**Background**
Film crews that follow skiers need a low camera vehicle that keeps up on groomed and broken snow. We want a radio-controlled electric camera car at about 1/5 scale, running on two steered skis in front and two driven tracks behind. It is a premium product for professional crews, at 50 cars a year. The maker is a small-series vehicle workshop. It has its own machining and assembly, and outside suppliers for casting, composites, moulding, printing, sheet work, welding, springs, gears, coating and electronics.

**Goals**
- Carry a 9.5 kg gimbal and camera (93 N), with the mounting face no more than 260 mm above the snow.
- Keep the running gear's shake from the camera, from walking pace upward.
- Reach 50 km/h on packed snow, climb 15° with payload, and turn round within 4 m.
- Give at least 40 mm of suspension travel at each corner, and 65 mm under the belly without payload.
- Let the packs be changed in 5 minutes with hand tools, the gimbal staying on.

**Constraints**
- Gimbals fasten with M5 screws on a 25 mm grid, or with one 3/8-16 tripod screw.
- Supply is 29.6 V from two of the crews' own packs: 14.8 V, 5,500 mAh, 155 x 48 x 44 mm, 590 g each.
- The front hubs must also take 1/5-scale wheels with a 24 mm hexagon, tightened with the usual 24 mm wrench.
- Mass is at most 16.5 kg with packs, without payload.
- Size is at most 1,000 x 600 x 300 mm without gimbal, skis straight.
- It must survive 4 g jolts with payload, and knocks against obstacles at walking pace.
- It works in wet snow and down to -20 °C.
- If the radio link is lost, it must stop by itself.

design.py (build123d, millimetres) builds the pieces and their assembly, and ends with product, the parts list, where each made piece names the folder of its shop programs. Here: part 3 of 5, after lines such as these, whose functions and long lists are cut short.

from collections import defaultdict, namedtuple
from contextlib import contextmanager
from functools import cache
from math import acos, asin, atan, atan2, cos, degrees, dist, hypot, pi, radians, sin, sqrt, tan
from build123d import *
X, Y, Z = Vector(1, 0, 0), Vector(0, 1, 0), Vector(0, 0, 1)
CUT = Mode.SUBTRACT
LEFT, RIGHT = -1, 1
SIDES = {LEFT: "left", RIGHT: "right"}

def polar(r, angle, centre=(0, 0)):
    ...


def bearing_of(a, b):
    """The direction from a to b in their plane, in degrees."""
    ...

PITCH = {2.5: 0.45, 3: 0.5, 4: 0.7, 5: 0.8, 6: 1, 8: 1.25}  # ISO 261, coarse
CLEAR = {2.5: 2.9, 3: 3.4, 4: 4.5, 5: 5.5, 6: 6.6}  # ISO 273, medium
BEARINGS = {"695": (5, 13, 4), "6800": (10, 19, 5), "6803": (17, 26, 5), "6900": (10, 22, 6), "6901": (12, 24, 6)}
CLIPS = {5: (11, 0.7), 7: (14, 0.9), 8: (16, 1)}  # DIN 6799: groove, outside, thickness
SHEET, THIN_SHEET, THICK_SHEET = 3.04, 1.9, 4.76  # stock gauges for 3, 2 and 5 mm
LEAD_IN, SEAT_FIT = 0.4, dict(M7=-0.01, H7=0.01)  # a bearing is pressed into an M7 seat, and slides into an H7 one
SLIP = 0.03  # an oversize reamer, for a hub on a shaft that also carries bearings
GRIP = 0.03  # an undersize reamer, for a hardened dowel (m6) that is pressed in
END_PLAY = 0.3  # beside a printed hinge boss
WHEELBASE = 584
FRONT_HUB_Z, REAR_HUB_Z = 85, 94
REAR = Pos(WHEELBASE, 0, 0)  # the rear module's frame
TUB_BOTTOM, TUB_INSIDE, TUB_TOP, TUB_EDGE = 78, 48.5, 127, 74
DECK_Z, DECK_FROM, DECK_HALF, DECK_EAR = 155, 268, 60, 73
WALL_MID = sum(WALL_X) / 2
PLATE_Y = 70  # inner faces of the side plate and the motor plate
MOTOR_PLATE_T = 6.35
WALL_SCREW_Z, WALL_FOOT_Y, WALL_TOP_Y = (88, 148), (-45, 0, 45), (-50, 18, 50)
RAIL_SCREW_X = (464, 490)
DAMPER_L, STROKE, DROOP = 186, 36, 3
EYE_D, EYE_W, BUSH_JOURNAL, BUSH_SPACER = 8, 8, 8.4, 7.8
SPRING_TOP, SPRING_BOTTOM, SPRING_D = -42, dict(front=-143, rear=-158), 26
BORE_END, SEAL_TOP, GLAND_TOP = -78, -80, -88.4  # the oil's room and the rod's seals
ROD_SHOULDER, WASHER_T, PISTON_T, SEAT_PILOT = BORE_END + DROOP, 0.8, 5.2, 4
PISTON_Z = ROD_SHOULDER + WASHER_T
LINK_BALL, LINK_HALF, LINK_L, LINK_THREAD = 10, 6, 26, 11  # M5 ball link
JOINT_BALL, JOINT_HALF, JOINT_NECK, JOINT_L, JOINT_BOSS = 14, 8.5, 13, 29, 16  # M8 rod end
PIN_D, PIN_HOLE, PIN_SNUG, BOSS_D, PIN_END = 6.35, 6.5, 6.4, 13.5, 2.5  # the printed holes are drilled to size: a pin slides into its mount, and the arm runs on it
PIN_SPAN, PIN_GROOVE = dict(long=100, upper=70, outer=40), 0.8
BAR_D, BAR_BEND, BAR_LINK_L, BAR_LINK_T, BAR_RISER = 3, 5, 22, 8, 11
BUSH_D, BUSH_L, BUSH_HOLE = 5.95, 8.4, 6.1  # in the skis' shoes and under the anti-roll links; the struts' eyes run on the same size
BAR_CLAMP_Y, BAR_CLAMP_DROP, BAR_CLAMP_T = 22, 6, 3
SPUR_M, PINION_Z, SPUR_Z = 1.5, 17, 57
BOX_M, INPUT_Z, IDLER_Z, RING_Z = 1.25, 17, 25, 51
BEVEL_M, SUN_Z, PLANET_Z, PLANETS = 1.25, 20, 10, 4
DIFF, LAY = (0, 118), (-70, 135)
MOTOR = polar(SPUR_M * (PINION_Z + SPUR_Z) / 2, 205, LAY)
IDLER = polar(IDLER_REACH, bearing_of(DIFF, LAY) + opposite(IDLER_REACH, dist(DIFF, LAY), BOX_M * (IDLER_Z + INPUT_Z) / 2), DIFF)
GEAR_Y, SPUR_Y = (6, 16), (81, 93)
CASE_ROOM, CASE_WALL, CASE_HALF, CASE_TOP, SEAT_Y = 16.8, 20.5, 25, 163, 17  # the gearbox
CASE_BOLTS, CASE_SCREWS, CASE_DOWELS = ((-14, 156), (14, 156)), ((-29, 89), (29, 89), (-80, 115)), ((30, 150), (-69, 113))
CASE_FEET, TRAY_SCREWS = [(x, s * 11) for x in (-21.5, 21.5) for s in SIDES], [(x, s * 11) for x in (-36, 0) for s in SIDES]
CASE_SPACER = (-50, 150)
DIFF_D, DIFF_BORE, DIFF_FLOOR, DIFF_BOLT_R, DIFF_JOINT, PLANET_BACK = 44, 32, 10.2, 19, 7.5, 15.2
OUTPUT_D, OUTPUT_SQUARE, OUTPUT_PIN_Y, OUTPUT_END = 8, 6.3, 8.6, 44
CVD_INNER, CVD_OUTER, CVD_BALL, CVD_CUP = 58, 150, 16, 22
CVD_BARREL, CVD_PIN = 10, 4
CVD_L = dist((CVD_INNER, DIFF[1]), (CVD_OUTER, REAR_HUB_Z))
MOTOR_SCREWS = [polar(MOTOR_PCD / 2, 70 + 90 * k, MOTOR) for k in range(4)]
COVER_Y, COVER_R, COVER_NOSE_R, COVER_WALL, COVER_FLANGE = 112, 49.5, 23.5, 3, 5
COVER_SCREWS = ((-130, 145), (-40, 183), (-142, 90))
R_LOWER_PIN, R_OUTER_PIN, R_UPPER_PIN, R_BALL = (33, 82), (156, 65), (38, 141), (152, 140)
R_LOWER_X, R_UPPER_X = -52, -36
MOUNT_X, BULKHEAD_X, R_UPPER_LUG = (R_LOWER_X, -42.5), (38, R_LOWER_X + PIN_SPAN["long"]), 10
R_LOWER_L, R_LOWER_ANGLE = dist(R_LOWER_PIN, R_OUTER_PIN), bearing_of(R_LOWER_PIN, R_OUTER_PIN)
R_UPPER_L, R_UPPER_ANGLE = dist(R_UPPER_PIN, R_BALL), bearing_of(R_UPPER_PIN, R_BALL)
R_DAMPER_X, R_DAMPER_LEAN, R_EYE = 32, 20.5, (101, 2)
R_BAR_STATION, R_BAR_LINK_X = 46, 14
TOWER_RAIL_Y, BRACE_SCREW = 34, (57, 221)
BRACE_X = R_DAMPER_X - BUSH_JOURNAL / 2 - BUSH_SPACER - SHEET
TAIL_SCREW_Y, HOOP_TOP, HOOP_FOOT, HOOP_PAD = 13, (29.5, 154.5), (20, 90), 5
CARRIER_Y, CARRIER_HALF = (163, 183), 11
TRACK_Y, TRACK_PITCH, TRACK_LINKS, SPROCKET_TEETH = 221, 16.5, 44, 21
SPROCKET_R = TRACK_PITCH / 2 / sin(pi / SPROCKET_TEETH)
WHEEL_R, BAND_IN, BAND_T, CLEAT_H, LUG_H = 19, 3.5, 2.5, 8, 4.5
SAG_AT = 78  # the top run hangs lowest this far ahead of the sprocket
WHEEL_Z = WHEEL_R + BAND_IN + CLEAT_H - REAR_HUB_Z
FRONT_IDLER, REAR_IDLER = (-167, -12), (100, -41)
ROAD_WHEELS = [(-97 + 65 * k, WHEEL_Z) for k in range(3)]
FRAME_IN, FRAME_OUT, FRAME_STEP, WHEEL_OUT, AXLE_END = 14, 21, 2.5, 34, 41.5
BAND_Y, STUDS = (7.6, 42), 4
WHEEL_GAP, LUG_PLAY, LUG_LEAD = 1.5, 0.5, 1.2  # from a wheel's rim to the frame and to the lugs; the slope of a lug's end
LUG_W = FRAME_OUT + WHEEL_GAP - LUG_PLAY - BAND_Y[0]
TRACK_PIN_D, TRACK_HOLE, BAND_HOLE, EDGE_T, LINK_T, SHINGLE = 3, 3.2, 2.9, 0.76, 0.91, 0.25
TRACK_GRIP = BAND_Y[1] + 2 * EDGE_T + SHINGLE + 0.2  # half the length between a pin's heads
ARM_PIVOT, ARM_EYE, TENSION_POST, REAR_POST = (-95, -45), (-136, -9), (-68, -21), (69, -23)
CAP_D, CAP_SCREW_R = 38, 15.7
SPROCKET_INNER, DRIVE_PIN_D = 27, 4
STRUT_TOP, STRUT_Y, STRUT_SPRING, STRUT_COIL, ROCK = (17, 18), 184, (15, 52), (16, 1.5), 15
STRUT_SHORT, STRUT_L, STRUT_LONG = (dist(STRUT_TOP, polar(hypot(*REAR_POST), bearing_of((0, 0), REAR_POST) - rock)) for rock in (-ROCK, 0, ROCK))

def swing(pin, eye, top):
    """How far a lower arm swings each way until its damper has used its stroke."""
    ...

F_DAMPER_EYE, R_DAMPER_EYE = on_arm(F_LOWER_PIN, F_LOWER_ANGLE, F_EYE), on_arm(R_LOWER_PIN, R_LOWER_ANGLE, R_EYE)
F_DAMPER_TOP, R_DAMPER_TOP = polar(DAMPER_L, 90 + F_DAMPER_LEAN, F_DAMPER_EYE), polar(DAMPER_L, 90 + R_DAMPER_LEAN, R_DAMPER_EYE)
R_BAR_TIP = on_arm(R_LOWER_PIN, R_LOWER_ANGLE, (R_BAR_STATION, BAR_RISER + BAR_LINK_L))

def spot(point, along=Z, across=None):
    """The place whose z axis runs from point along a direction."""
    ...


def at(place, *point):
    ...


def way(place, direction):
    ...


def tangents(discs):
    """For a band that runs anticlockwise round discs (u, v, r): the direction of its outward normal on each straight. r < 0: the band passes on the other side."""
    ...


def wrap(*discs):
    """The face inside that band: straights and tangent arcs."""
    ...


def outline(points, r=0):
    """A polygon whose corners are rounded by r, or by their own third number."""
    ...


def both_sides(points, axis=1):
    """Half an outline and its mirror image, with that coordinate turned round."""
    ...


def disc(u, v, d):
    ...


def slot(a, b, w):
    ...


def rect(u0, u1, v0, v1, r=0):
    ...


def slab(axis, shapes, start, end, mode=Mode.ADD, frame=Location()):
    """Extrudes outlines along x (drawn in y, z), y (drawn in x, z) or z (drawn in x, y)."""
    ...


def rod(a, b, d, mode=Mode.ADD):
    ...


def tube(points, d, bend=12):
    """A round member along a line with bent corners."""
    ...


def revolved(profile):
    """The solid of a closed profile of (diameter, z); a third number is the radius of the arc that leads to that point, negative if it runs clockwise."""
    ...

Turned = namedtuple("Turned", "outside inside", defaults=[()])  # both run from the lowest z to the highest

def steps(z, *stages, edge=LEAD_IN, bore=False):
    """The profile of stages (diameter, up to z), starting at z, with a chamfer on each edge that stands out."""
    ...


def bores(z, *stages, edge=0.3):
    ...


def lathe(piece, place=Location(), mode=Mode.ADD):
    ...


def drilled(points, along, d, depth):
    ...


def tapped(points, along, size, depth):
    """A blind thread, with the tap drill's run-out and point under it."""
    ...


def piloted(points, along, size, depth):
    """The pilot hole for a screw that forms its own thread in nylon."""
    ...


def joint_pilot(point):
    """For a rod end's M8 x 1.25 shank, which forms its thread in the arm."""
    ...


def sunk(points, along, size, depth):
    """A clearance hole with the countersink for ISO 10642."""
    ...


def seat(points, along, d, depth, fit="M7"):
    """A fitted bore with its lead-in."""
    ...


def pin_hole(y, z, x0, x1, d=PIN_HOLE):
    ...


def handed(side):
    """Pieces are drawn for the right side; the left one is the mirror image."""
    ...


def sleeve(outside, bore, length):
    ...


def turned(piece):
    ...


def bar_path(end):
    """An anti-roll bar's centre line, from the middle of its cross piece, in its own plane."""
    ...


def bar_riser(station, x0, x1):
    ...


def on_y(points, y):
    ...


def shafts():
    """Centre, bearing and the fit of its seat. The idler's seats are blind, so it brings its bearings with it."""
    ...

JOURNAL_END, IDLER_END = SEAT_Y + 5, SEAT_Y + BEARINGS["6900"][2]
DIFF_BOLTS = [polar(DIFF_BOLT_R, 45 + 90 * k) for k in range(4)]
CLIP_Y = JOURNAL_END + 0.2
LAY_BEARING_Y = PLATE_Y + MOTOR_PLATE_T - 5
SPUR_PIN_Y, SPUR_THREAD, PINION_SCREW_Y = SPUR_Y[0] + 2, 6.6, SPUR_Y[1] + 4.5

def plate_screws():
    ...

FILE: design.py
@cache
def make_rear_tower(side):
    (pin_y, pin_z), (top_y, top_z) = R_UPPER_PIN, R_DAMPER_TOP
    lugs = (R_UPPER_X, R_UPPER_X + R_UPPER_LUG), (R_UPPER_X + PIN_SPAN["upper"] - R_UPPER_LUG, R_UPPER_X + PIN_SPAN["upper"])
    with BuildPart() as part:
        slab("y", rect(R_UPPER_X, BULKHEAD_X[0], 149.5, CASE_TOP - 0.5, 2), CASE_HALF, TOWER_RAIL_Y)
        for span in lugs:
            slab("x", wrap((pin_y, pin_z, BOSS_D / 2), (pin_y + 1, 153, 5.5), (30, 153, 3.5)), *span)
        slab("x", wrap((top_y, top_z, 7.5), (top_y - 6, top_z + 7, 5), (BRACE_SCREW[0] - 3, BRACE_SCREW[1], 9)), BRACE_X - 12, BRACE_X)
        tube([(-30, 38.5, 153), (-6, 51, 204), (BRACE_X - 7, top_y - 6, top_z + 5)], 9.6, 40)
        rod((29, 38.5, 153), (BRACE_X - 6, 53, 217), 9.4)
        rod((-15, 46, 184), (27.5, 40.5, 163), 6.8)
        rod((19.6, 46.5, 188), (-24, 41.5, 165.5), 6.4)
        rod((33, 30, 160), (BRACE_X - 4.4, 50, 216), 7.4)
        for span in lugs:
            pin_hole(pin_y, pin_z, *span, PIN_SNUG)
        drilled(on_y(CASE_BOLTS, CASE_HALF), Y, CLEAR[4], 10)
        drilled([(BRACE_X, top_y, top_z)], -X, 5.2, 30)
        drilled([(BRACE_X - 12, top_y, top_z)], -X, 13, 20)
        piloted([(BRACE_X, *BRACE_SCREW)], -X, 4, 12)
        piloted([(BULKHEAD_X[0], *HOOP_TOP)], -X, 4, 12)
        handed(side)
    return part.part


@cache
def make_brace():
    (top_y, top_z), (low_y, low_z) = R_DAMPER_TOP, BRACE_SCREW
    with BuildPart() as part:
        slab("z", outline(both_sides([(22, top_z + 1, 40), (top_y + 2, top_z + 11, 6), (top_y + 9, top_z - 2, 6), (low_y + 4, low_z - 8, 5), (22, top_z - 14, 40)], 0)), 0, SHEET)
        slab("z", [outline([(s * 33, top_z - 7), (s * 59, top_z), (s * 53, top_z - 18)], 2.5) for s in SIDES], 0, SHEET, CUT)
        drilled([(s * top_y, top_z, 0) for s in SIDES], Z, 5.2, SHEET)
        drilled([(s * low_y, low_z, 0) for s in SIDES], Z, CLEAR[4], SHEET)
    return part.part


R_EAR = R_DAMPER_X + LINK_HALF + 6


@cache
def make_rear_lower_arm(side):
    x0, x1, length, (eye_y, eye_z) = MOUNT_X[1] + END_PLAY, BULKHEAD_X[0] - END_PLAY, R_LOWER_L, R_EYE
    fork, gap = PIN_SPAN["outer"] / 2, CARRIER_HALF + END_PLAY
    with BuildPart() as part:
        slab("z", outline([(x0 + 0.5, 0), (x1 - 0.5, 0), (R_EAR, 86, 20), (R_EAR, eye_y + 12, 5), (fork - 0.3, eye_y + 15, 2), (fork - 0.3, length), (0.3 - fork, length), (0.3 - fork, 76, 20)]), -6, 6)
        windows = [[(-27, 11), (24, 11), (1, 34)], [(31, 15), (33, 56), (8, 38)], [(-30, 17), (-5, 38), (-15, 64)], [(2, 43), (27, 62), (16, 76), (-9, 72)], [(-11, 81), (12, 84), (8, 103), (-11, 103)]]
        slab("z", [outline(w, 2) for w in windows] + [rect(R_DAMPER_X - LINK_HALF, R_DAMPER_X + LINK_HALF, eye_y - 17, eye_y + 8.5, 1.5)], -6, 6, CUT)
        rod((x0, 0, 0), (x1, 0, 0), BOSS_D)
        rod((-fork, length, 0), (fork, length, 0), BOSS_D)
        slab("z", rect(-gap, gap, length - 12, length + 12, 1), -8, 8, CUT)
        bar_riser(R_BAR_STATION, R_BAR_LINK_X - 8, R_BAR_LINK_X)
        pin_hole(0, 0, x0, x1)
        pin_hole(length, 0, -fork, fork, PIN_SNUG)
        drilled([(R_EAR, eye_y, eye_z)], -X, 4.2, 7)
        piloted([(R_DAMPER_X - LINK_HALF, eye_y, eye_z)], -X, 4, 14)
        handed(side)
    return part.part


@cache
def make_rear_upper_arm():
    """The same on both sides."""
    half, nose = PIN_SPAN["upper"] / 2 - R_UPPER_LUG - END_PLAY, R_UPPER_L - JOINT_NECK
    with BuildPart() as part:
        rod((-half, 0, 0), (half, 0, 0), BOSS_D)
        rod((0, nose - 24, 0), (0, nose, 0), JOINT_BOSS)
        for s in SIDES:
            rod((s * (half - 7), 1, 0), (s * 1.5, nose - 18, 0), 9.4 + 0.1 * s)
        rod((-10, 38, 0), (10, 38, 0), 6)
        pin_hole(0, 0, -half, half)
        joint_pilot((0, nose, 0))
    return part.part


R_UPPER_MID = R_UPPER_X + PIN_SPAN["upper"] / 2
STRUT_EYE, STRUT_BOSS, STRUT_SPIGOT = 8, (161, 178), 8  # width of the strut's eyes; the carrier's boss for its top pin


@cache
def make_hub_carrier(side):
    """z runs from the stub axle."""
    (y0, y1), pin, ball = CARRIER_Y, (R_OUTER_PIN[0], R_OUTER_PIN[1] - REAR_HUB_Z), (R_BALL[0], R_BALL[1] - REAR_HUB_Z)
    top = ball[1] - JOINT_HALF
    with BuildPart() as part:
        rod((0, y0, 0), (0, y1, 0), 32)
        slab("x", outline([(pin[0] - 6, pin[1] + 2), (pin[0] + 5, pin[1] - 4), (y0 + 12, -14), (y0 + 12, -8), (y0, -8), (y0, -15, 2), (pin[0] - 2, -19, 2)]), 0.3 - CARRIER_HALF, CARRIER_HALF - 0.3)
        rod((-CARRIER_HALF, *pin), (CARRIER_HALF, *pin), BOSS_D)
        slab("x", outline([(y0, 8), (y0 + 13, 8), (y0 + 13, 15), (ball[0] + 6, top, 2), (ball[0] - 6, top, 2), (ball[0] - 6, 21, 3), (y0, 15, 2)]), -8, 8)
        slab("y", wrap((0, 0, 14), (*STRUT_TOP, 6.5)), y0 + 1, STRUT_BOSS[1] - 0.5)
        slab("y", disc(*STRUT_TOP, 14), *STRUT_BOSS)
        for y, inward in ((y0, Y), (y1, -Y)):
            seat([(0, y, 0)], inward, BEARINGS["6901"][1], BEARINGS["6901"][2])
        drilled([(0, y0, 0)], Y, 20, y1 - y0)
        pin_hole(*pin, -CARRIER_HALF, CARRIER_HALF)
        piloted([(R_UPPER_MID, ball[0], top)], -Z, 5, 14)
        drilled(on_y([STRUT_TOP], STRUT_BOSS[0]), Y, STRUT_SPIGOT, STRUT_BOSS[1] - STRUT_BOSS[0])
        handed(side)
    return part.part


CUP_MOUTH, CUP_FLOOR, CUP_BORE = 4.5, -8.6, CVD_BALL + 0.4
CUP_STEM, CUP_SQUARE = -24, OUTPUT_SQUARE + 0.06
DRIVE_CUP = Turned(steps(CUP_STEM, (14, -12), (CVD_CUP, CUP_MOUTH)), [(6.3, CUP_STEM), (6.3, CUP_FLOOR), (CUP_BORE, CUP_FLOOR), (CUP_BORE, CUP_MOUTH - 1), (CUP_BORE + 2, CUP_MOUTH)])
AXLE_TIP = CVD_OUTER - TRACK_Y - FRAME_OUT + 0.5
AXLE_PIN = CVD_OUTER - (TRACK_Y - SPROCKET_INNER + DRIVE_PIN_D / 2)
STUB_AXLE = Turned(steps(AXLE_TIP, (12, CVD_OUTER - CARRIER_Y[0]), (15.5, -12), (CVD_CUP, CUP_MOUTH)), [(0, AXLE_TIP), (0, CUP_FLOOR), (CUP_BORE, CUP_FLOOR), (CUP_BORE, CUP_MOUTH - 1), (CUP_BORE + 2, CUP_MOUTH)])
SHAFT_D, BALL_TIP, BALL_SLOT, BALL_SLOT_W, NECK_R = 8.5, 7, 3, CVD_PIN + 0.4, 2
NECK = asin((SHAFT_D / 2 + NECK_R) / (CVD_BALL / 2 + NECK_R))  # where the neck's fillet meets the ball
TIP_D, BLEND_D, BLEND_Z, NECK_Z = 2 * sqrt(CVD_BALL ** 2 / 4 - BALL_TIP ** 2), CVD_BALL * sin(NECK), CVD_BALL / 2 * cos(NECK), (CVD_BALL / 2 + NECK_R) * cos(NECK)
DRIVE_SHAFT = Turned([(TIP_D, -BALL_TIP), (BLEND_D, BLEND_Z, CVD_BALL / 2), (SHAFT_D, NECK_Z, -NECK_R), (SHAFT_D, CVD_L - NECK_Z), (BLEND_D, CVD_L - BLEND_Z, -NECK_R), (TIP_D, CVD_L + BALL_TIP, CVD_BALL / 2)])
BARREL_D, BARREL_HALF, BARREL_HOLE = CVD_BARREL - 0.05, 6.5, CVD_PIN + SLIP
BARREL = Turned(steps(-BARREL_HALF, (BARREL_D, BARREL_HALF), edge=0.6))
BEARING_SPACER = sleeve(15.5, 12.1, CARRIER_Y[1] - CARRIER_Y[0] - 2 * BEARINGS["6901"][2])  # between the inner rings, so that the axle's screw doesn't load the balls
AXLE_SLEEVE = sleeve(15.5, 12.1, TRACK_Y - SPROCKET_INNER - CARRIER_Y[1])


@cache
def make_drive_cup():
    """Slides on the square of the differential's output as the suspension moves; it is greased, like the gears and both joints."""
    with BuildPart() as part:
        lathe(DRIVE_CUP)
        slab("z", rect(-CUP_SQUARE / 2, CUP_SQUARE / 2, -CUP_SQUARE / 2, CUP_SQUARE / 2), CUP_STEM, CUP_FLOOR, CUT)
        drilled([(0, -12, 0)], Y, CVD_PIN - GRIP, 24)
    return part.part


@cache
def make_stub_axle():
    with BuildPart() as part:
        lathe(STUB_AXLE)
        drilled([(0, -12, 0)], Y, CVD_PIN - GRIP, 24)
        drilled([(-7, 0, AXLE_PIN)], X, DRIVE_PIN_D - GRIP, 14)
        tapped([(0, 0, AXLE_TIP)], Z, 6, 12)
    return part.part


@cache
def make_drive_shaft():
    """Each ball holds a barrel, and is slotted for the cup's cross pin."""
    with BuildPart() as part:
        lathe(DRIVE_SHAFT)
        drilled([(-9, 0, z) for z in (0, CVD_L)], X, CVD_BARREL, 18)
        slab("y", [slot((0, z - BALL_SLOT), (0, z + BALL_SLOT), BALL_SLOT_W) for z in (0, CVD_L)], -9, 9, CUT)
    return part.part


@cache
def make_barrel():
    with BuildPart() as part:
        lathe(BARREL)
        drilled([(0, -CVD_BARREL, 0)], Y, BARREL_HOLE, 2 * CVD_BARREL)
    return part.part


@cache
def make_bearing_spacer():
    return turned(BEARING_SPACER)


@cache
def make_axle_sleeve():
    return turned(AXLE_SLEEVE)

# ================================================================ track unit
def track_discs(sag):
    """What the pins run round, anticlockwise; the top run hangs by sag."""
    r, radius = WHEEL_R + BAND_IN, 110
    up = tangents([(0, 0, SPROCKET_R), (*FRONT_IDLER, r)])[0]
    return [(0, 0, SPROCKET_R), (*polar(SPROCKET_R + radius - sag, up, polar(SAG_AT, up + 90)), -radius), (*FRONT_IDLER, r), (*ROAD_WHEELS[0], r), (*ROAD_WHEELS[2], r), (*REAR_IDLER, r)]


def along_track(discs, run):
    """The point and the outward direction at a length along the pins' line, from the sprocket's topmost pocket."""
    normals, first = tangents(discs), 360 / SPROCKET_TEETH * round(SPROCKET_TEETH / 4)
    run -= radians(normals[0] - first) * SPROCKET_R
    if run < 0:
        return polar(SPROCKET_R, normals[0] + degrees(run / SPROCKET_R)), normals[0] + degrees(run / SPROCKET_R)
    while True:
        for k, (a, b) in enumerate(zip(discs, discs[1:] + discs[:1])):
            p, q, normal = polar(a[2], normals[k], a), polar(b[2], normals[k], b), normals[k]
            if run <= dist(p, q):
                return polar(run, normal + 90, p), normal
            run -= dist(p, q)
            arc = radians((normals[(k + 1) % len(discs)] - normal) * (1 if b[2] > 0 else -1) % 360) * abs(b[2])
            if run <= arc:
                return polar(b[2], normal + degrees(run / b[2]), b), normal + degrees(run / b[2])
            run -= arc


def halve(miss, low, high):
    for _ in range(40):
        low, high = (low, (low + high) / 2) if miss((low + high) / 2) > 0 else ((low + high) / 2, high)
    return low


def laid_pins(sag):
    discs, runs = track_discs(sag), [0]
    for _ in range(TRACK_LINKS):
        last = along_track(discs, runs[-1])[0]
        runs.append(halve(lambda run: dist(last, along_track(discs, run)[0]) - TRACK_PITCH, runs[-1], runs[-1] + 1.2 * TRACK_PITCH))
    return [along_track(discs, run) for run in runs]


@cache
def track_sag():
    """The sag at which the links just close."""
    return halve(lambda sag: (pins := laid_pins(sag))[-1][0][0] - pins[0][0][0], 1, 16)


@cache
def track_pins():
    return laid_pins(track_sag())[:-1]


def track_line(out):
    return wrap(*((u, v, r + out) for u, v, r in track_discs(track_sag())))


def at_pin(pin, points):
    """Points that are given along the track and outward from a pin."""
    return [(*polar(u, pin[1] + 90, polar(v, pin[1], pin[0])), *rest) for u, v, *rest in points]


LUG = [(2.9, 1 - BAND_IN), (1.5, -BAND_IN - LUG_H, 0.8)]
CLEAT = [(4.3, -2.6), (3.3, 1.5, 4), (2.1, CLEAT_H, 1.2)]


@cache
def make_band():
    """The rubber half of a track. The drive lugs reach from y = 0, beside the steel links, to the wheels, whose rims guide them."""
    width, pins = BAND_Y[1] - BAND_Y[0], track_pins()
    stud, tip, end = width / STUDS, -BAND_IN - LUG_H, LUG_W + LUG_LEAD
    with BuildPart() as lug:
        slab("y", outline(both_sides(LUG, 0)), 0, end)
        slab("x", outline([(end, LUG_H - BAND_IN), (LUG_W - LUG_LEAD, tip), (end, tip)]), -TRACK_PITCH / 2, TRACK_PITCH / 2, CUT)
    with BuildPart() as part:
        slab("y", track_line(BAND_T - BAND_IN) - track_line(-BAND_IN), 0, width)
        slab("y", [outline(at_pin(pin, both_sides(CLEAT, 0))) for pin in pins], 0, width)
        for k in range(1, STUDS):
            slab("y", track_line(CLEAT_H + 2) - track_line(4.4), k * stud - 1.1, k * stud + 1.1, CUT)
        add([Pos(u, 0, v) * Rot(0, 90 - outward, 0) * lug.part for (u, v), outward in pins])
        drilled(on_y([pin[0] for pin in pins], 0), Y, BAND_HOLE, width)
    return part.part


@cache
def make_other_band():
    with BuildPart() as part:
        add(make_band())
        handed(LEFT)
    return part.part


LINK_WEB, LINK_BEND, LINK_HORN, LINK_LOBE, LINK_SPAN, LINK_HOLE = 4.5, 1, 9, 3.3, 9, 3.1
LINK_HOLES = [(s * TRACK_PITCH / 2, -BAND_Y[0], 0) for s in SIDES]
LINK_YAW = degrees(atan((LINK_T + SHINGLE) / TRACK_PITCH))
LINK_MID = BAND_Y[0] - 0.3 - LINK_T - (LINK_T + SHINGLE) * 0.7  # half the width inside the cheeks, midway between the pins


def link_cheek():
    """A cheek's outline below its bend: along the link, and outward from the pins' line."""
    reach = TRACK_PITCH / 2 / cos(radians(LINK_YAW))
    half = [(LINK_SPAN / 2, LINK_WEB - LINK_BEND), (LINK_SPAN / 2, LINK_LOBE - 0.4), (reach + LINK_LOBE, LINK_LOBE - 0.4, 2.8), (reach + LINK_LOBE, -LINK_LOBE, 2.8), (4.2, -LINK_LOBE, 0.6), (2, -LINK_HORN, 1.2)]
    return both_sides(half, 0)


@cache
def make_track_link():
    """A steel saddle with two guide horns; its narrow end lies inside the next one's wide end."""
    edge, knee = link_cheek(), LINK_WEB - LINK_BEND
    with BuildPart() as part:
        roots = []
        for s in SIDES:
            cheek = Pos(0, s * LINK_MID, 0) * Rot(0, 0, s * LINK_YAW)
            slab("y", outline(edge), 0, s * LINK_T, frame=cheek)
            slab("x", (disc(-s * LINK_BEND, knee, 2 * (LINK_BEND + LINK_T)) - disc(-s * LINK_BEND, knee, 2 * LINK_BEND)) & rect(-s * LINK_BEND, s * 5, knee, 9), -LINK_SPAN / 2, LINK_SPAN / 2, frame=cheek)
            roots += [at(cheek, s * t * LINK_SPAN / 2, -s * LINK_BEND, 0) for t in SIDES]
        slab("z", outline([(p.X, p.Y) for p in roots]), LINK_WEB, LINK_WEB + LINK_T)
        drilled(LINK_HOLES, Y, LINK_HOLE, 2 * BAND_Y[0])
    return part.part


EDGE_YAW = degrees(atan((EDGE_T + SHINGLE) / TRACK_PITCH))
EDGE_REACH = TRACK_PITCH / 2 / cos(radians(EDGE_YAW))
EDGE_LOBE, EDGE_WAIST = 3.3, 1.7


@cache
def make_edge_plate():
    with BuildPart() as part:
        slab("z", wrap((EDGE_REACH, 0, EDGE_LOBE), (0, EDGE_WAIST + 10, -10), (-EDGE_REACH, 0, EDGE_LOBE), (0, -EDGE_WAIST - 10, -10)), -EDGE_T / 2, EDGE_T / 2)
        drilled([(s * EDGE_REACH, 0, -EDGE_T / 2) for s in SIDES], Z, TRACK_HOLE, EDGE_T)
    return part.part


PIN_HEAD = (5.2, 1.8)
TRACK_PIN = Turned([(3, -TRACK_GRIP - PIN_HEAD[1]), (PIN_HEAD[0], -TRACK_GRIP - 0.8), (PIN_HEAD[0], -TRACK_GRIP), (TRACK_PIN_D, -TRACK_GRIP), (TRACK_PIN_D, TRACK_GRIP), (PIN_HEAD[0], TRACK_GRIP), (PIN_HEAD[0], TRACK_GRIP + 0.8), (3, TRACK_GRIP + PIN_HEAD[1])])


@cache
def make_track_pin():
    return turned(TRACK_PIN)


RIM_R, RIM_Y, JOURNAL_Y = SPROCKET_R - BAND_IN - 0.05, (BAND_Y[0] + 0.2, FRAME_IN - 0.6), FRAME_OUT - BEARINGS["6803"][2]
SPROCKET_BORE = BEARINGS["6901"][0] + SLIP
SPROCKET = Turned([(16.2, -SPROCKET_INNER), (17, LEAD_IN - SPROCKET_INNER), (17, -JOURNAL_Y), (19.5, -JOURNAL_Y), (19.5, -RIM_Y[1]), (2 * RIM_R, -RIM_Y[1]), (2 * RIM_R, -RIM_Y[0]), (88, -RIM_Y[0]), (88, RIM_Y[0]), (2 * RIM_R, RIM_Y[0]),
                   (2 * RIM_R, RIM_Y[1]), (19.5, RIM_Y[1]), (19.5, JOURNAL_Y), (17, JOURNAL_Y), (17, FRAME_OUT - LEAD_IN), (16.2, FRAME_OUT)], bores(-SPROCKET_INNER, (SPROCKET_BORE, FRAME_OUT)))
SPOKES = 7  # the windows' corners have the cutter's radius


@cache
def make_sprocket():
    pockets = [outline(at_pin((polar(SPROCKET_R, a), a), both_sides([(4.8, -1.5), (2.3, -BAND_IN - LUG_H - 0.5, 2.1)], 0))) for a in (360 * k / SPROCKET_TEETH for k in range(SPROCKET_TEETH))]
    step = 360 / SPOKES
    with BuildPart() as part:
        lathe(SPROCKET)
        slab("z", pockets, -FRAME_IN, FRAME_IN, CUT)
        slab("z", [wrap((*polar(18, a), 4), (*polar(34.5, a - 13.5), 4), (*polar(34.5, a + 13.5), 4)) for a in (step * k for k in range(SPOKES))], -FRAME_IN, FRAME_IN, CUT)
        slab("z", rect(-10, 10, -DRIVE_PIN_D / 2 - 0.05, DRIVE_PIN_D / 2 + 0.05), -SPROCKET_INNER, DRIVE_PIN_D + 0.3 - SPROCKET_INNER, CUT)
    return part.part


CAP_SCREWS = [polar(CAP_SCREW_R, 90 + 120 * k) for k in range(3)]
FRAME_WINDOWS = [[(-22, -10), (-56, -22), (-42, -44)], [(-10, -23), (-30, -46), (-4.5, -46)], [(10, -23), (4.5, -46), (30, -46)], [(21, -12), (42, -43), (55, -28)], [(-65, -32), (-84, -49), (-52, -47)]]


def axle_seat(centres, y, inward, through):
    seat(on_y(centres, y), inward, BEARINGS["695"][1], BEARINGS["695"][2])
    drilled(on_y(centres, y), inward, 10.5, through)


@cache
def make_track_frame(side):
    """side: the way that its pocketed face looks."""
    w1, w2, w3 = ROAD_WHEELS
    arch = lambda a, b: ((a[0] + b[0]) / 2, WHEEL_Z - 15, -24)
    edge = wrap((*w1, 10), arch(w1, w2), (*w2, 10), arch(w2, w3), (*w3, 10), (70, -71, -20), (*REAR_IDLER, 10), (*REAR_POST, 9), (0, 0, 20.5), (-50, 14, -28), (*TENSION_POST, 8), (*ARM_PIVOT, 8))
    windows = [outline(w, 2.6) for w in FRAME_WINDOWS] + [slot((62, -39), (80, -39), 6)]
    with BuildPart() as part:
        slab("y", edge, FRAME_IN, FRAME_OUT)
        slab("y", [offset(w, 1.6, mode=Mode.PRIVATE) for w in windows], FRAME_OUT - FRAME_STEP, FRAME_OUT, CUT)
        slab("y", windows, FRAME_IN, FRAME_OUT, CUT)
        seat([(0, FRAME_OUT, 0)], -Y, BEARINGS["6803"][1], BEARINGS["6803"][2])
        drilled([(0, FRAME_OUT, 0)], -Y, 22.5, FRAME_OUT - FRAME_IN)
        axle_seat([*ROAD_WHEELS, REAR_IDLER], FRAME_OUT, -Y, FRAME_OUT - FRAME_IN)
        drilled(on_y(CAP_SCREWS, FRAME_OUT), -Y, 2.5, FRAME_OUT - FRAME_IN)
        drilled(on_y([REAR_POST, TENSION_POST], FRAME_OUT), -Y, CLEAR[4], FRAME_OUT - FRAME_IN)
        sunk(on_y([ARM_PIVOT], FRAME_OUT), -Y, 4, FRAME_OUT - FRAME_IN)
        handed(side)
    return part.part


ARM_POCKET, ARM_FLOOR = rect(ARM_EYE[0] - 13, ARM_PIVOT[0], -LINK_HALF - 0.05, LINK_HALF + 0.05, 4), ARM_EYE[1] - 9  # takes the tensioner's ball link
ARM_FLUTE = (-126, -22), (-106, -37)


@cache
def make_idler_arm():
    with BuildPart() as part:
        slab("y", wrap((*ARM_PIVOT, 7), (*ARM_EYE, 7), (*FRONT_IDLER, 9.5), (-146, -36, -14)), -FRAME_IN, FRAME_IN)
        slab("y", wrap((*FRONT_IDLER, 9.5), (-151, -13, 5), (-151, -9, 5)), -FRAME_OUT, FRAME_OUT)
        slab("z", ARM_POCKET, ARM_FLOOR, 10, CUT)
        for s in SIDES:
            slab("y", slot(*ARM_FLUTE, 6), s * (FRAME_IN - 3), s * FRAME_IN, CUT)
            axle_seat([FRONT_IDLER], s * FRAME_OUT, -s * Y, FRAME_OUT)
            tapped(on_y([ARM_PIVOT], s * FRAME_IN), -s * Y, 4, 10)
        drilled(on_y([ARM_EYE], -FRAME_IN), Y, 4.1, FRAME_IN)
        drilled(on_y([ARM_EYE], FRAME_IN), -Y, 4, FRAME_IN)
    return part.part


SHOULDER = FRAME_OUT - BEARINGS["695"][2]
WHEEL_AXLE = Turned(steps(-AXLE_END, (5, -SHOULDER), (7.938, SHOULDER), (5, AXLE_END)))
FRAME_POST = Turned(steps(-FRAME_IN, (9.525, FRAME_IN), edge=0.3), [(4, -FRAME_IN), (4, FRAME_IN)])
TENSION_SLEEVE = sleeve(7.5, 4.1, FRAME_IN - LINK_HALF)
STUD_END, PIN_TIP = TRACK_Y - FRAME_OUT - STRUT_Y, STRUT_Y - STRUT_BOSS[0] - 0.3
STRUT_STUD = Turned(steps(-BUSH_L / 2, (BUSH_D, BUSH_L / 2), (11, STUD_END), edge=0.3), [(4.1, -BUSH_L / 2), (4.1, STUD_END)])
STRUT_PIN = Turned(steps(-BUSH_L / 2, (BUSH_D, BUSH_L / 2), (11, STRUT_Y - STRUT_BOSS[1]), (STRUT_SPIGOT - 0.05, PIN_TIP), edge=0.3), [(4.1, -BUSH_L / 2), (4.1, PIN_TIP)])


@cache
def make_wheel_axle():
    return turned(WHEEL_AXLE)


@cache
def make_frame_post():
    return turned(FRAME_POST)


@cache
def make_tension_sleeve():
    return turned(TENSION_SLEEVE)


@cache
def make_strut_stud():
    return turned(STRUT_STUD)


@cache
def make_strut_pin():
    return turned(STRUT_PIN)


@cache
def make_bearing_cap():
    with BuildPart() as part:
        slab("z", disc(0, 0, CAP_D) - disc(0, 0, 21.5), 0, THIN_SHEET)
        drilled([(x, y, 0) for x, y in CAP_SCREWS], Z, CLEAR[2.5], THIN_SHEET)
    return part.part


WHEEL_W, WHEEL_PARTING = WHEEL_OUT - FRAME_OUT, 7
WHEEL = Turned([(7.5, 0), (7.7, WHEEL_GAP), (10, WHEEL_GAP), (10.4, WHEEL_PARTING), (10, WHEEL_W)], [(5.1, 0), (5.1, WHEEL_W)])


@cache
def make_wheel():
    """Moulded: the rim and the hub taper away from the parting."""
    d = 2 * WHEEL_R
    with BuildPart() as part:
        lathe(WHEEL)
        add(revolved([(d - 5.6, WHEEL_GAP), (d - 0.2, WHEEL_GAP), (d, WHEEL_PARTING), (d - 0.2, WHEEL_W), (d - 5.6, WHEEL_W), (d - 5.9, WHEEL_PARTING)]))
        for k in range(6):
            slab("x", outline([(-1.25, 4), (1.25, 4), (1.35, WHEEL_PARTING), (1.25, 11), (-1.25, 11), (-1.35, WHEEL_PARTING)]), 4.2, WHEEL_R - 1.5, frame=Rot(0, 0, 60 * k))
    return part.part


STRUT_MOUTH, STRUT_THREAD, STRUT_FLANGE = 36, 5, 2  # the gland inside the spring
STRUT_HEAD, STRUT_FOOT = STRUT_MOUTH - STRUT_THREAD - (STRUT_LONG - STRUT_L), STRUT_MOUTH + STRUT_FLANGE + STRUT_L - STRUT_SHORT  # the faces that end its stroke
STRUT_BODY = Turned([(8, -5.5), (13, -3), *steps(-3, (13, STRUT_SPRING[0] - 3), (16.5, STRUT_SPRING[0]), (12, STRUT_MOUTH))[2:]],
                    [(0, -5.5), (0, 10.9), (7, 13), (7, STRUT_MOUTH - STRUT_THREAD - 1), (8, STRUT_MOUTH - STRUT_THREAD - 1), (8, STRUT_MOUTH)])
STRUT_GLAND = Turned([(6.6, STRUT_MOUTH - STRUT_THREAD), (8, STRUT_MOUTH - STRUT_THREAD + 0.7), (8, STRUT_MOUTH - 1.6), (6.4, STRUT_MOUTH - 1.6), (6.4, STRUT_MOUTH), (12, STRUT_MOUTH), (12, STRUT_MOUTH + STRUT_FLANGE - 0.4), (11.2, STRUT_MOUTH + STRUT_FLANGE)],
                     [(4.1, STRUT_MOUTH - STRUT_THREAD), (4.1, STRUT_MOUTH + STRUT_FLANGE)])
STRUT_ROD = Turned(steps(STRUT_HEAD - 4, (6.8, STRUT_HEAD), (4, STRUT_FOOT + 7), edge=0.3))
STRUT_END = Turned([*steps(STRUT_FOOT, (12, STRUT_SPRING[1]), (16.5, STRUT_SPRING[1] + 2), (11, STRUT_L + 3))[:-2], (11, STRUT_L + 3), (7, STRUT_L + 5)])
STRUT_FLATS = 8  # reach this far from an eye


def strut_eye(z):
    slab("z", [rect(s * STRUT_EYE / 2, s * 8, -8, 8) for s in SIDES], z - STRUT_FLATS, z + STRUT_FLATS, CUT)
    drilled([(-STRUT_EYE, 0, z)], X, 6, 2 * STRUT_EYE)


@cache
def make_strut_body():
    """The spring strut that keeps a track's nose up; z runs from its top eye toward the other."""
    with BuildPart() as part:
        lathe(STRUT_BODY)
        strut_eye(0)
    return part.part


@cache
def make_strut_gland():
    return turned(STRUT_GLAND)


@cache
def make_strut_rod():
    return turned(STRUT_ROD)


@cache
def make_strut_end():
    with BuildPart() as part:
        lathe(STRUT_END)
        strut_eye(STRUT_L)
        tapped([(0, 0, STRUT_FOOT)], Z, 4, 8)
    return part.part


# ================================================================ putting it together
places, bodies, standard = defaultdict(list), {"frame": []}, {}
joins, joints, loops, couples, springs, stops = [], [], [], [], [], []
benches = [[]]  # the order of assembly, and of the groups that are being built aside
unit = {}  # copies that the drives and cables name


def listed(v):
    return [round(c, 4) for c in Vector(v)]


def copy(name, place, body="frame"):
    places[name].append(place)
    bodies.setdefault(body, []).append(f"{name}-{len(places[name])}")
    return bodies[body][-1]


def step(copies, come=Z, travel=60, path=None):
    how = {"path": [listed(move) for move in path]} if path else {"from": listed(Vector(come).normalized()), "travel": travel}
    benches[-1].append({"put": list(copies), **(how if benches[-1] else {})})
    return copies


def put(name, place, body="frame", come=Z, travel=60, path=None):
    return step([copy(name, place, body)], come, travel, path)[0]


def put_all(name, spots, body="frame", come=Z, travel=60, path=None):
    return step([copy(name, place, body) for place in spots], come, travel, path)


@contextmanager
def aside(name, come=Z, travel=100, path=None):
    benches.append([])
    yield
    built = benches.pop()
    first = not benches[-1]
    benches[-1].append({"group": name, "steps": built})
    step(["@" + name], come, travel, path)
    if first:
        benches[-1][-1] = {"put": ["@" + name]}


def join(how, one, *others):
    joins.extend([one, other, how] for other in others)


def thread(male, d, z0, z1, pitch=None, axis=Z, origin=(0, 0, 0)):
    return {"male": male, "d": d, "pitch": pitch or PITCH[d], "from": listed(Vector(origin) + axis * z0), "to": listed(Vector(origin) + axis * z1)}


def screws(head, size, length, points, into, body="frame", forming=False, brought=None):
    """head: Cap, Button or Flat. The screws that go into nylon form their own thread, which locks them.
    Those in metal that have no lock nut, like the dampers' ball links and the hub nuts, get medium threadlocker, which isn't listed"""
    name = f"{head} {'forming ' * forming}screw M{size}x{length}"
    if forming:
        standard[name] = {"bought": f"thread-forming screw for plastics {size} x {length}, {head.lower()} head with hexagon socket", "material": "steel", "finish": "blackened steel",
                          "threads": [thread(True, size, -0.62 * size * (head == "Flat"), -length, -PITCH[size])]}
    else:
        standard[name] = {"bought": f"{dict(Cap='ISO4762', Button='ISO7380', Flat='ISO10642')[head]} M{size}x{length}"}
    return put_all(name, [spot(p, -Vector(into)) for p in points], body, -Vector(into), length + 3, brought and [-Vector(into) * (length + 3), brought])


def nuts(size, points, outward, body="frame", travel=15):
    standard[f"Lock nut M{size}"] = {"bought": f"ISO10511 M{size}", "finish": "zinc steel"}
    return put_all(f"Lock nut M{size}", [spot(p, outward) for p in points], body, outward, travel)


def dowel(d, length, start, along, body, travel=None):
    standard[f"Dowel {d}x{length}"] = {"bought": f"hardened dowel pin ISO 8734, {d} m6 x {length}", "material": "steel", "finish": "steel"}
    return put(f"Dowel {d}x{length}", spot(start, along), body, along, travel or length + 8)


def clip(groove, point, along, come, body, shaft):
    standard[f"E-clip {groove}"] = {"bought": f"DIN6799 {groove}", "flexible": True}
    join("snap", put(f"E-clip {groove}", spot(point, along, -Vector(come)), body, come, CLIPS[groove][0]), shaft)


def o_ring(bore, cord, place, body, come, travel):
    standard[f"O-ring {bore}x{cord}"] = {"bought": f"ORING {bore}x{cord}", "material": "rubber NBR"}
    return put(f"O-ring {bore}x{cord}", place, body, come, travel)


def bearing_rings(size, point, outward, body, turning, travel=12):
    """Gives the outer and the inner ring, which leave their shoulder by outward."""
    names = [f"Bearing {size} {ring} ring" for ring in ("outer", "inner")]
    standard.update({name: {"bought": f"BEARING {size}"} for name in names})
    return step([copy(name, spot(point, outward), on) for name, on in zip(names, (body, turning))], outward, travel)


def bearing(size, point, outward, housing, body, turning, travel=12):
    """Pressed into its housing, whose face it leaves by outward; gives the inner ring."""
    outer, inner = bearing_rings(size, point, outward, body, turning, travel)
    join("press", outer, housing)
    return inner


def joint(name, kind, on, moves, point, axis, **more):
    joints.append({"name": name, "type": kind, "on": on, "moves": moves, "at": listed(point), "axis": listed(axis), **more})


def loop(a, b, point, axis=None):
    loops.append({"between": [a, b], "at": listed(point), **({"axis": listed(axis)} if axis else {"type": "ball", "axis": [0, 0, 1]})})


def square_to(direction, other):
    direction = Vector(direction).normalized()
    return (Vector(other) - direction * direction.dot(Vector(other))).normalized()


def ball_link(centre, toward, bore, body, ball_body, kind="Ball link", travel=18):
    """Screwed onto its rod, or into its arm, which lies toward from the ball."""
    toward = Vector(toward).normalized()
    return step([copy(f"{kind} eye", spot(centre, square_to(toward, bore), toward), body), copy(f"{kind} ball", spot(centre, bore), ball_body)], -toward, travel)


def link(name, rod_name, ends, bores_along, body, ball_bodies, come, travel, middle=False):
    """middle: a turnbuckle, with one jam nut."""
    a, b = ends
    run = (b - a).normalized()
    with aside(name, come, travel):
        put(rod_name, spot((a + b) / 2 if middle else a + run * (LINK_L - LINK_THREAD), run), body)
        for end, toward, bore, on in zip(ends, (run, -run), bores_along, ball_bodies):
            if not middle or end is b:
                put("Jam nut M5", spot(end + toward * LINK_L, toward), body, -toward, 18)
            ball_link(end, toward, bore, body, on)


def hinge(kind, start, along, body, come, clips_come):
    """The pin is kept in by its two clips."""
    pin = put(f"{kind.capitalize()} hinge pin", spot(start, along), body, come, PIN_SPAN[kind] + 10)
    clip(5, start, -along, clips_come, body, pin)
    clip(5, start + along * PIN_SPAN[kind], along, clips_come, body, pin)


def damper(side, end, top, eye, pin_axis, bush_way, arm, path):
    """Filled and closed aside. Its body hangs on the tower, its rod on the lower arm."""
    name = f"{SIDES[side]} {end} damper"
    up, moving = (top - eye).normalized(), name + " rod"
    place = spot(top, up, pin_axis)
    with aside(name, path=path):
        body = put("Damper body", place, name)
        for k in (1, 3):
            o_ring(5, 3.5, place * Pos(0, 0, SEAL_TOP + k * (GLAND_TOP - SEAL_TOP) / 4), name, -up, 20)
        gland = put("Gland", place, name, -up, 12)
        with aside(name + " piston", up, 160):
            put("Damper rod", place, moving)
            washer = put("Washer M4", place * Pos(0, 0, ROD_SHOULDER), moving, up, 18)
            put("Piston", place, moving, up, 18)
            nuts(4, [at(place, 0, 0, PISTON_Z + PISTON_T)], up, moving)
        put("Collar", place, name, up, 32)
        put("Bladder", place, name, up, 14)
        put("Damper cap", place, name, up, 16)
        spring = put(f"{end.capitalize()} spring", place * Pos(0, 0, SPRING_BOTTOM[end]), name, -up, 135)
        stop = put(f"{end.capitalize()} bump stop", place * Pos(0, 0, SPRING_BOTTOM[end] + SEAT_PILOT), moving, -up, 45)
        seated = put(f"{end.capitalize()} spring seat", place, moving, -up, 40)
        ball_link(eye, up, pin_axis, moving, arm)
        put("Eye bush", spot(top, bush_way), "frame", bush_way, 14)
    joint(name, "hinge", "frame", name, top, pin_axis)
    joint(name + " stroke", "slide", name, moving, at(place, 0, 0, SEAL_TOP), up, range=[-DROOP, STROKE], lifted=True)
    loop(moving, arm, eye)
    springs.append({"copy": spring, "from": [name, listed(at(place, 0, 0, SPRING_TOP))], "to": [moving, listed(at(place, 0, 0, SPRING_BOTTOM[end]))]})
    stops.extend([{"joint": name + " stroke", "at": -DROOP, "between": [washer, body]}, {"joint": name + " stroke", "at": STROKE, "between": [stop, gland]}])
    unit[arm, "spring"] = [spring, seated]


def arm_place(module, side, pin, angle, x=0):
    return module * Pos(x, side * pin[0], pin[1]) * Rot(side * angle, 0, 0)


def anti_roll_bar(end, module, face, inward, z):
    """Lies in its groove under two clamps."""
    out = way(module, -inward * X)
    place = module * Pos(face + inward * BAR_D / 2, 0, z) * Rot(0, 0, 90 - 90 * inward)
    bar = put(f"{end.capitalize()} anti-roll bar", place, "frame", out, 60)
    feet = [at(module, face, s * BAR_CLAMP_Y, z - BAR_CLAMP_DROP) for s in SIDES]
    put_all("Bar clamp", [spot(p, out, way(module, Z)) for p in feet], "frame", out, 15)
    screws("Button", 3, 10, [p + out * BAR_CLAMP_T for p in feet], -out, forming=True)
    tips = [bar_path(end)[k] for k in (0, -1)][::inward]
    springs.append({"copy": bar, **{key: [f"{SIDES[s]} {end} arm", listed(at(place, *tip))] for key, s, tip in zip(("from", "to"), SIDES, tips)}})


def bar_link(arm, body, side, station, x):
    """Stands behind the riser at x, and its ball takes the bar's tip."""
    back, place = way(arm, X), arm * Pos(x, side * station, BAR_RISER)
    put("Hinge bush", spot(place.position, -back), body, -back, 14)
    eye = put("Bar link", place, body, back, 14)
    screws("Button", 4, 16, [at(place, -BUSH_L, 0, 0)], back, body, forming=True)
    join("snap", put("Bar ball", spot(at(place, BAR_LINK_T / 2, 0, BAR_LINK_L), back), body, back, 10), eye)


def rear(x, y, z):
    return Vector(WHEELBASE + x, y, z)


def shaft_place(centre, phase=0, side=RIGHT, y=0):
    return spot(rear(centre[0], y, centre[1]), side * Y, Vector(cos(radians(phase)), 0, sin(radians(phase))))


def meshed(centre, teeth, phase, other, other_teeth):
    """The angle at which the other gear has a tooth."""
    toward = bearing_of(centre, other)
    return toward + 180 + ((toward - phase) * teeth + 180) / other_teeth


IDLER_PHASE = meshed(DIFF, RING_Z, 0, IDLER, IDLER_Z)
LAY_PHASE = meshed(IDLER, IDLER_Z, IDLER_PHASE, LAY, INPUT_Z)
MOTOR_PHASE = meshed(LAY, SPUR_Z, LAY_PHASE, MOTOR, PINION_Z) % (360 / PINION_Z) + 4 * 360 / PINION_Z  # the set screw looks upward


def fit_output(side):
    body, place = f"{SIDES[side]} output", shaft_place(DIFF, 0, side)
    o_ring(8, 1.8, place * Pos(0, 0, DIFF_FLOOR + 1.2), "differential", -side * Y, 25)
    with aside(body, -side * Y, 60):
        shaft = put("Output shaft", place, body)
        join("press", dowel(3, 14, at(place, -7, 0, OUTPUT_PIN_Y), way(place, X), body), shaft)
        gear = put("Sun gear", place, body, -side * Y, 12)
    unit[body] = shaft
    return gear


def fit_differential():
    """Packed with stiff silicone grease, which keeps one track from spinning alone."""
    place, planets = shaft_place(DIFF), []
    cup = put("Differential cup", place, "differential")
    left = fit_output(LEFT)
    for k in range(PLANETS):
        out = way(place, Vector(*polar(1, 360 * k / PLANETS)))
        planets.append(put("Planet gear", spot(place.position, out, out.cross(Y)), f"planet {k + 1}", Y, 25))
        join("press", dowel(4, 14, place.position + out * (DIFF_D / 2 - 14.2), out, "differential"), cup)
        joint(f"planet {k + 1}", "hinge", "differential", f"planet {k + 1}", place.position + out * 12, out)
        couples.append({"follows": f"planet {k + 1}", "drive": "differential action", "ratio": SUN_Z / PLANET_Z, "between": [planets[-1], left]})
    with aside("ring gear", Y, 40):
        ring = put("Ring gear", place, "differential")
        right = fit_output(RIGHT)
    screws("Cap", 3, 12, [at(place, x, y, GEAR_Y[1] - 3.5) for x, y in DIFF_BOLTS], -Y, "differential")
    ride_height = {f"{s} rear arm": 0 for s in SIDES.values()}
    joint("drive", "hinge", "frame", "differential", place.position, Y, after=ride_height)
    joint("differential action", "hinge", "differential", "left output", place.position - 15 * Y, Y, after=ride_height)
    joint("right output", "hinge", "differential", "right output", place.position + 15 * Y, Y)
    couples.append({"follows": "right output", "drive": "planet 1", "ratio": -PLANET_Z / SUN_Z, "between": [right, planets[0]]})
    return cup, ring


def fit_case_half(side):
    half = put(f"{SIDES[side].capitalize()} case half", REAR)
    return half, [bearing(size, rear(c[0], side * JOURNAL_END, c[1]), -side * Y, half, "frame", on, 30) for (c, size, fit), on in zip(shafts(), ("differential", "idler", "layshaft")) if fit == "M7"]


def fit_idler():
    """Each bearing is pressed on by its inner ring, with the anvil under the other end of the shaft."""
    idler = put("Idler gear", shaft_place(IDLER, IDLER_PHASE), "idler")
    for side in (RIGHT, LEFT):
        _, inner = bearing_rings("6900", rear(IDLER[0], side * SEAT_Y, IDLER[1]), side * Y, "frame", "idler")
        join("press", inner, idler)
    return idler


def fit_gearbox():
    put("Arm mount", REAR, travel=20)
    screws("Flat", 4, 12, [rear(sum(MOUNT_X) / 2, s * TAIL_SCREW_Y, TUB_BOTTOM) for s in SIDES], Z, forming=True)
    with aside("gearbox", Z, 110):
        half, right = fit_case_half(RIGHT)
        for x, z in CASE_DOWELS:
            join("press", dowel(3, 12, rear(x, 6, z), -Y, "frame"), half)
        with aside("differential", -Y, 90):
            cup, ring = fit_differential()
        with aside("idler", -Y, 75):
            idler = fit_idler()
        unit["layshaft"] = lay = put("Layshaft", shaft_place(LAY, LAY_PHASE), "layshaft", -Y, 145)
        with aside("left case half", -Y, 60):
            _, left = fit_case_half(LEFT)
        screws("Cap", 4, 30, [rear(x, -CASE_WALL, z) for x, z in CASE_SCREWS], Y)
        for side in SIDES:
            clip(7, rear(0, side * CLIP_Y, DIFF[1]), side * Y, Z, f"{SIDES[side]} output", unit[f"{SIDES[side]} output"])
    for inner, on in zip(right + left, (ring, lay, cup, lay)):
        join("press", inner, on)
    screws("Flat", 4, 8, [rear(x, y, TUB_BOTTOM) for x, y in CASE_FEET], Z)
    joint("idler", "hinge", "frame", "idler", rear(IDLER[0], 0, IDLER[1]), Y)
    joint("layshaft", "hinge", "frame", "layshaft", rear(LAY[0], 0, LAY[1]), Y)
    couples.extend([{"follows": "idler", "drive": "drive", "ratio": -RING_Z / IDLER_Z, "between": [idler, ring]},
                    {"follows": "layshaft", "drive": "idler", "ratio": -IDLER_Z / INPUT_Z, "between": [lay, idler]}])


def fit_motor():
    y1, rotor_place, lay_place = PLATE_Y + MOTOR_PLATE_T, shaft_place(MOTOR, MOTOR_PHASE), shaft_place(LAY, LAY_PHASE)
    with aside("cross wall", Z, 90):
        unit["cross wall"] = put("Cross wall", Location())
        join("press", unit["cross wall"], *put_all("Insert", [Pos(WALL_MID, y, DECK_Z) for y in WALL_TOP_Y], travel=12))  # melted in
    screws("Flat", 4, 14, [(WALL_MID, y, TUB_BOTTOM) for y in WALL_FOOT_Y], Z, forming=True)
    with aside("motor", Y, 125):
        plate = put("Motor plate", REAR)
        inner = bearing("6800", rear(LAY[0], LAY_BEARING_Y, LAY[1]), Y, plate, "frame", "layshaft")
        unit["motor"] = step([copy("Motor stator", shaft_place(MOTOR, 70, y=PLATE_Y)), copy("Motor rotor", shaft_place(MOTOR, MOTOR_PHASE, y=PLATE_Y), "motor rotor")], -Y, 40)
        screws("Cap", 4, 12, [rear(x, y1, z) for x, z in MOTOR_SCREWS], -Y)
    join("press", inner, unit["layshaft"])
    screws("Button", 4, 18, [rear(x, y1, z) for x, z in plate_screws()], -Y, forming=True)
    put("Side plate", spot(rear(0, -PLATE_Y, 0), -Y, X), come=-Y, travel=20)
    screws("Button", 4, 14, [rear(x, -PLATE_Y - SHEET, z) for x, z in plate_screws()] + [(x, -PLATE_Y - SHEET, WALL_SCREW_Z[0]) for x in RAIL_SCREW_X], Y, forming=True)
    put_all("Case sleeve", [shaft_place(CASE_SPACER, 0, s, s * CASE_HALF) for s in SIDES], travel=50)
    screws("Cap", 4, 60, [rear(CASE_SPACER[0], y1, CASE_SPACER[1])], -Y)
    screws("Cap", 4, 60, [rear(CASE_SPACER[0], -PLATE_Y - SHEET, CASE_SPACER[1])], Y)
    join("press", dowel(3, 20, at(lay_place, -10, 0, SPUR_PIN_Y), way(lay_place, X), "layshaft"), unit["layshaft"])
    spur = put("Spur gear", lay_place, "layshaft", Y, 20)
    put("Wide washer M4", lay_place * Pos(0, 0, SPUR_Y[1]), "layshaft", Y, 10)
    screws("Button", 4, 8, [at(lay_place, 0, 0, SPUR_Y[1] + 2)], -Y, "layshaft")
    pinion = put("Pinion", rotor_place, "motor rotor", Y, 30)
    put("Set screw M5x6", spot(at(rotor_place, 9.5, 0, PINION_SCREW_Y), way(rotor_place, X)), "motor rotor", way(rotor_place, X), 10)
    put("Gear cover", REAR, come=Y, travel=40)
    screws("Button", 4, 10, [rear(x, y1 + COVER_FLANGE, z) for x, z in COVER_SCREWS], -Y)
    joint("motor rotor", "hinge", "frame", "motor rotor", rear(MOTOR[0], PLATE_Y - 20, MOTOR[1]), Y)
    couples.append({"follows": "motor rotor", "drive": "layshaft", "ratio": -SPUR_Z / PINION_Z, "between": [pinion, spur]})


def fit_rear_frame():
    for side in SIDES:
        put(f"{SIDES[side].capitalize()} rear tower", REAR, come=side * Y, travel=25)
    screws("Cap", 4, 75, [rear(x, -TOWER_RAIL_Y, z) for x, z in CASE_BOLTS], Y)
    nuts(4, [rear(x, TOWER_RAIL_Y, z) for x, z in CASE_BOLTS], Y)
    put("Brace", spot(rear(BRACE_X, 0, 0), X, Y), come=X, travel=30)
    screws("Button", 4, 14, [rear(BRACE_X + SHEET, s * BRACE_SCREW[0], BRACE_SCREW[1]) for s in SIDES], -X, forming=True)
    for side in SIDES:
        body = f"{SIDES[side]} rear upper arm"
        arm = arm_place(REAR, side, R_UPPER_PIN, R_UPPER_ANGLE, R_UPPER_MID) * Rot(0, 0, 90 - 90 * side)
        with aside(body, side * Y, 30):
            put("Rear upper arm", arm, body)
            ball_link(at(arm, 0, R_UPPER_L, 0), way(arm, -Y), Z, body, f"{SIDES[side]} hub carrier", "Rod end")
        hinge("upper", rear(R_UPPER_X, side * R_UPPER_PIN[0], R_UPPER_PIN[1]), X, "frame", X, side * Y)
        joint(body, "hinge", "frame", body, arm.position, side * X)
    put("Rear bulkhead", REAR, come=X, travel=30)
    screws("Flat", 4, 12, [rear(sum(BULKHEAD_X) / 2, s * TAIL_SCREW_Y, TUB_BOTTOM) for s in SIDES], Z, forming=True)

def fit_drive_shaft(side):
    s = SIDES[side]
    inner, outer = rear(0, side * CVD_INNER, DIFF[1]), rear(0, side * CVD_OUTER, REAR_HUB_Z)
    cup, barrels, shaft, axle = f"{s} drive cup", (f"{s} inner barrel", f"{s} outer barrel"), f"{s} drive shaft", f"{s} axle"
    with aside(shaft, side * Y, 30):
        put("Drive shaft", spot(inner, outer - inner, X), shaft)
        for centre, barrel, name, body, out in zip((inner, outer), barrels, ("Drive cup", "Stub axle"), (cup, axle), (-side * Y, side * Y)):
            put("Barrel", spot(centre, X, Y), barrel, X, 20)
            unit[body] = put(name, spot(centre, -out, X), body, out, 20)
            join("press", dowel(CVD_PIN, 22, centre - 11 * Z, Z, body), unit[body])
    joint(f"{s} plunge", "slide", f"{s} output", cup, inner - side * 18 * Y, side * Y)
    joint(barrels[0], "hinge", cup, barrels[0], inner, Z)
    joint(shaft, "hinge", barrels[0], shaft, inner, X)
    joint(barrels[1], "hinge", shaft, barrels[1], outer, X)
    for end in SIDES:  # the cross pin bears in both ends of the barrel's hole
        loop(barrels[1], axle, outer + end * Z * CVD_BARREL * 0.4, Z)


def fit_rear_corner(side):
    s = SIDES[side]
    body, carrier, axle = f"{s} rear arm", f"{s} hub carrier", f"{s} axle"
    arm, hub = arm_place(REAR, side, R_LOWER_PIN, R_LOWER_ANGLE), REAR * Pos(0, 0, REAR_HUB_Z)
    with aside(body, side * Y, 40):
        put(f"{s.capitalize()} rear lower arm", arm, body)
        bar_link(arm, body, side, R_BAR_STATION, R_BAR_LINK_X)
    hinge("long", rear(R_LOWER_X, side * R_LOWER_PIN[0], R_LOWER_PIN[1]), X, "frame", X, side * Y)
    fit_drive_shaft(side)
    with aside(carrier, side * Y, 85):
        piece = put(f"{s.capitalize()} hub carrier", hub, carrier)
        inner, outer = (at(hub, 0, side * y, 0) for y in (CARRIER_Y[0] + 6, CARRIER_Y[1] - 6))
        bearing("6901", inner, -side * Y, piece, carrier, axle)
        put("Bearing spacer", spot(inner, side * Y), axle, side * Y, 20)
        bearing("6901", outer, side * Y, piece, carrier, axle)
    outer_pin, ball = rear(0, side * R_OUTER_PIN[0], R_OUTER_PIN[1]), rear(R_UPPER_MID, side * R_BALL[0], R_BALL[1])
    hinge("outer", outer_pin - X * PIN_SPAN["outer"] / 2, X, body, -X, -Z)
    screws("Button", 5, 30, [ball + JOINT_HALF * Z], -Z, carrier, forming=True)
    top, eye = (rear(R_DAMPER_X, side * y, z) for y, z in (R_DAMPER_TOP, R_DAMPER_EYE))
    damper(side, "rear", top, eye, X, -X, body, [(top - eye).normalized() * 18, 50 * X])
    screws("Button", 4, 30, [at(arm, R_EAR, side * R_EYE[0], R_EYE[1])], -X, body, forming=True)
    screws("Button", 5, 40, [top + X * BUSH_JOURNAL / 2], -X)
    nuts(5, [top + X * (BRACE_X - 12 - R_DAMPER_X)], -X)
    joint(body, "hinge", "frame", body, arm.position, side * X, range=swing(R_LOWER_PIN, R_DAMPER_EYE, R_DAMPER_TOP), holds_by=unit[body, "spring"], lifted=True)
    joint(carrier, "hinge", body, carrier, outer_pin, side * X)
    joint(axle, "hinge", carrier, axle, at(hub, 0, side * sum(CARRIER_Y) / 2, 0), Y)
    loop(f"{s} rear upper arm", carrier, ball)


def fit_tail():
    anti_roll_bar("rear", REAR, BULKHEAD_X[1], -1, R_BAR_TIP[1])
    put("Hoop", REAR, come=X, travel=30)
    face = BULKHEAD_X[1] + HOOP_PAD
    for side in SIDES:
        screws("Button", 4, 25, [rear(face, side * HOOP_TOP[0], HOOP_TOP[1])], -X, forming=True, brought=-side * Y * HOOP_TOP[0])
    screws("Button", 4, 14, [rear(face, s * HOOP_FOOT[0], HOOP_FOOT[1]) for s in SIDES], -X, forming=True)


def fit_track_frame(track, face, body, axle, wheels):
    """One frame plate with its bearings; gives their inner rings."""
    plate, out = put(f"{SIDES[face].capitalize()} track frame", track, body), face * Y
    rings = [bearing("6803", at(track, 0, face * JOURNAL_Y, 0), out, plate, body, axle)]
    rings += [bearing("695", at(track, x, face * SHOULDER, z), out, plate, body, on) for (x, z), on in zip([*ROAD_WHEELS, REAR_IDLER], wheels)]
    put("Bearing cap", spot(at(track, 0, face * FRAME_OUT, 0), out, -face * X), body, out, 12)
    screws("Button", 2.5, 8, [at(track, x, face * (FRAME_OUT + THIN_SHEET), z) for x, z in CAP_SCREWS], -out, body)
    return rings
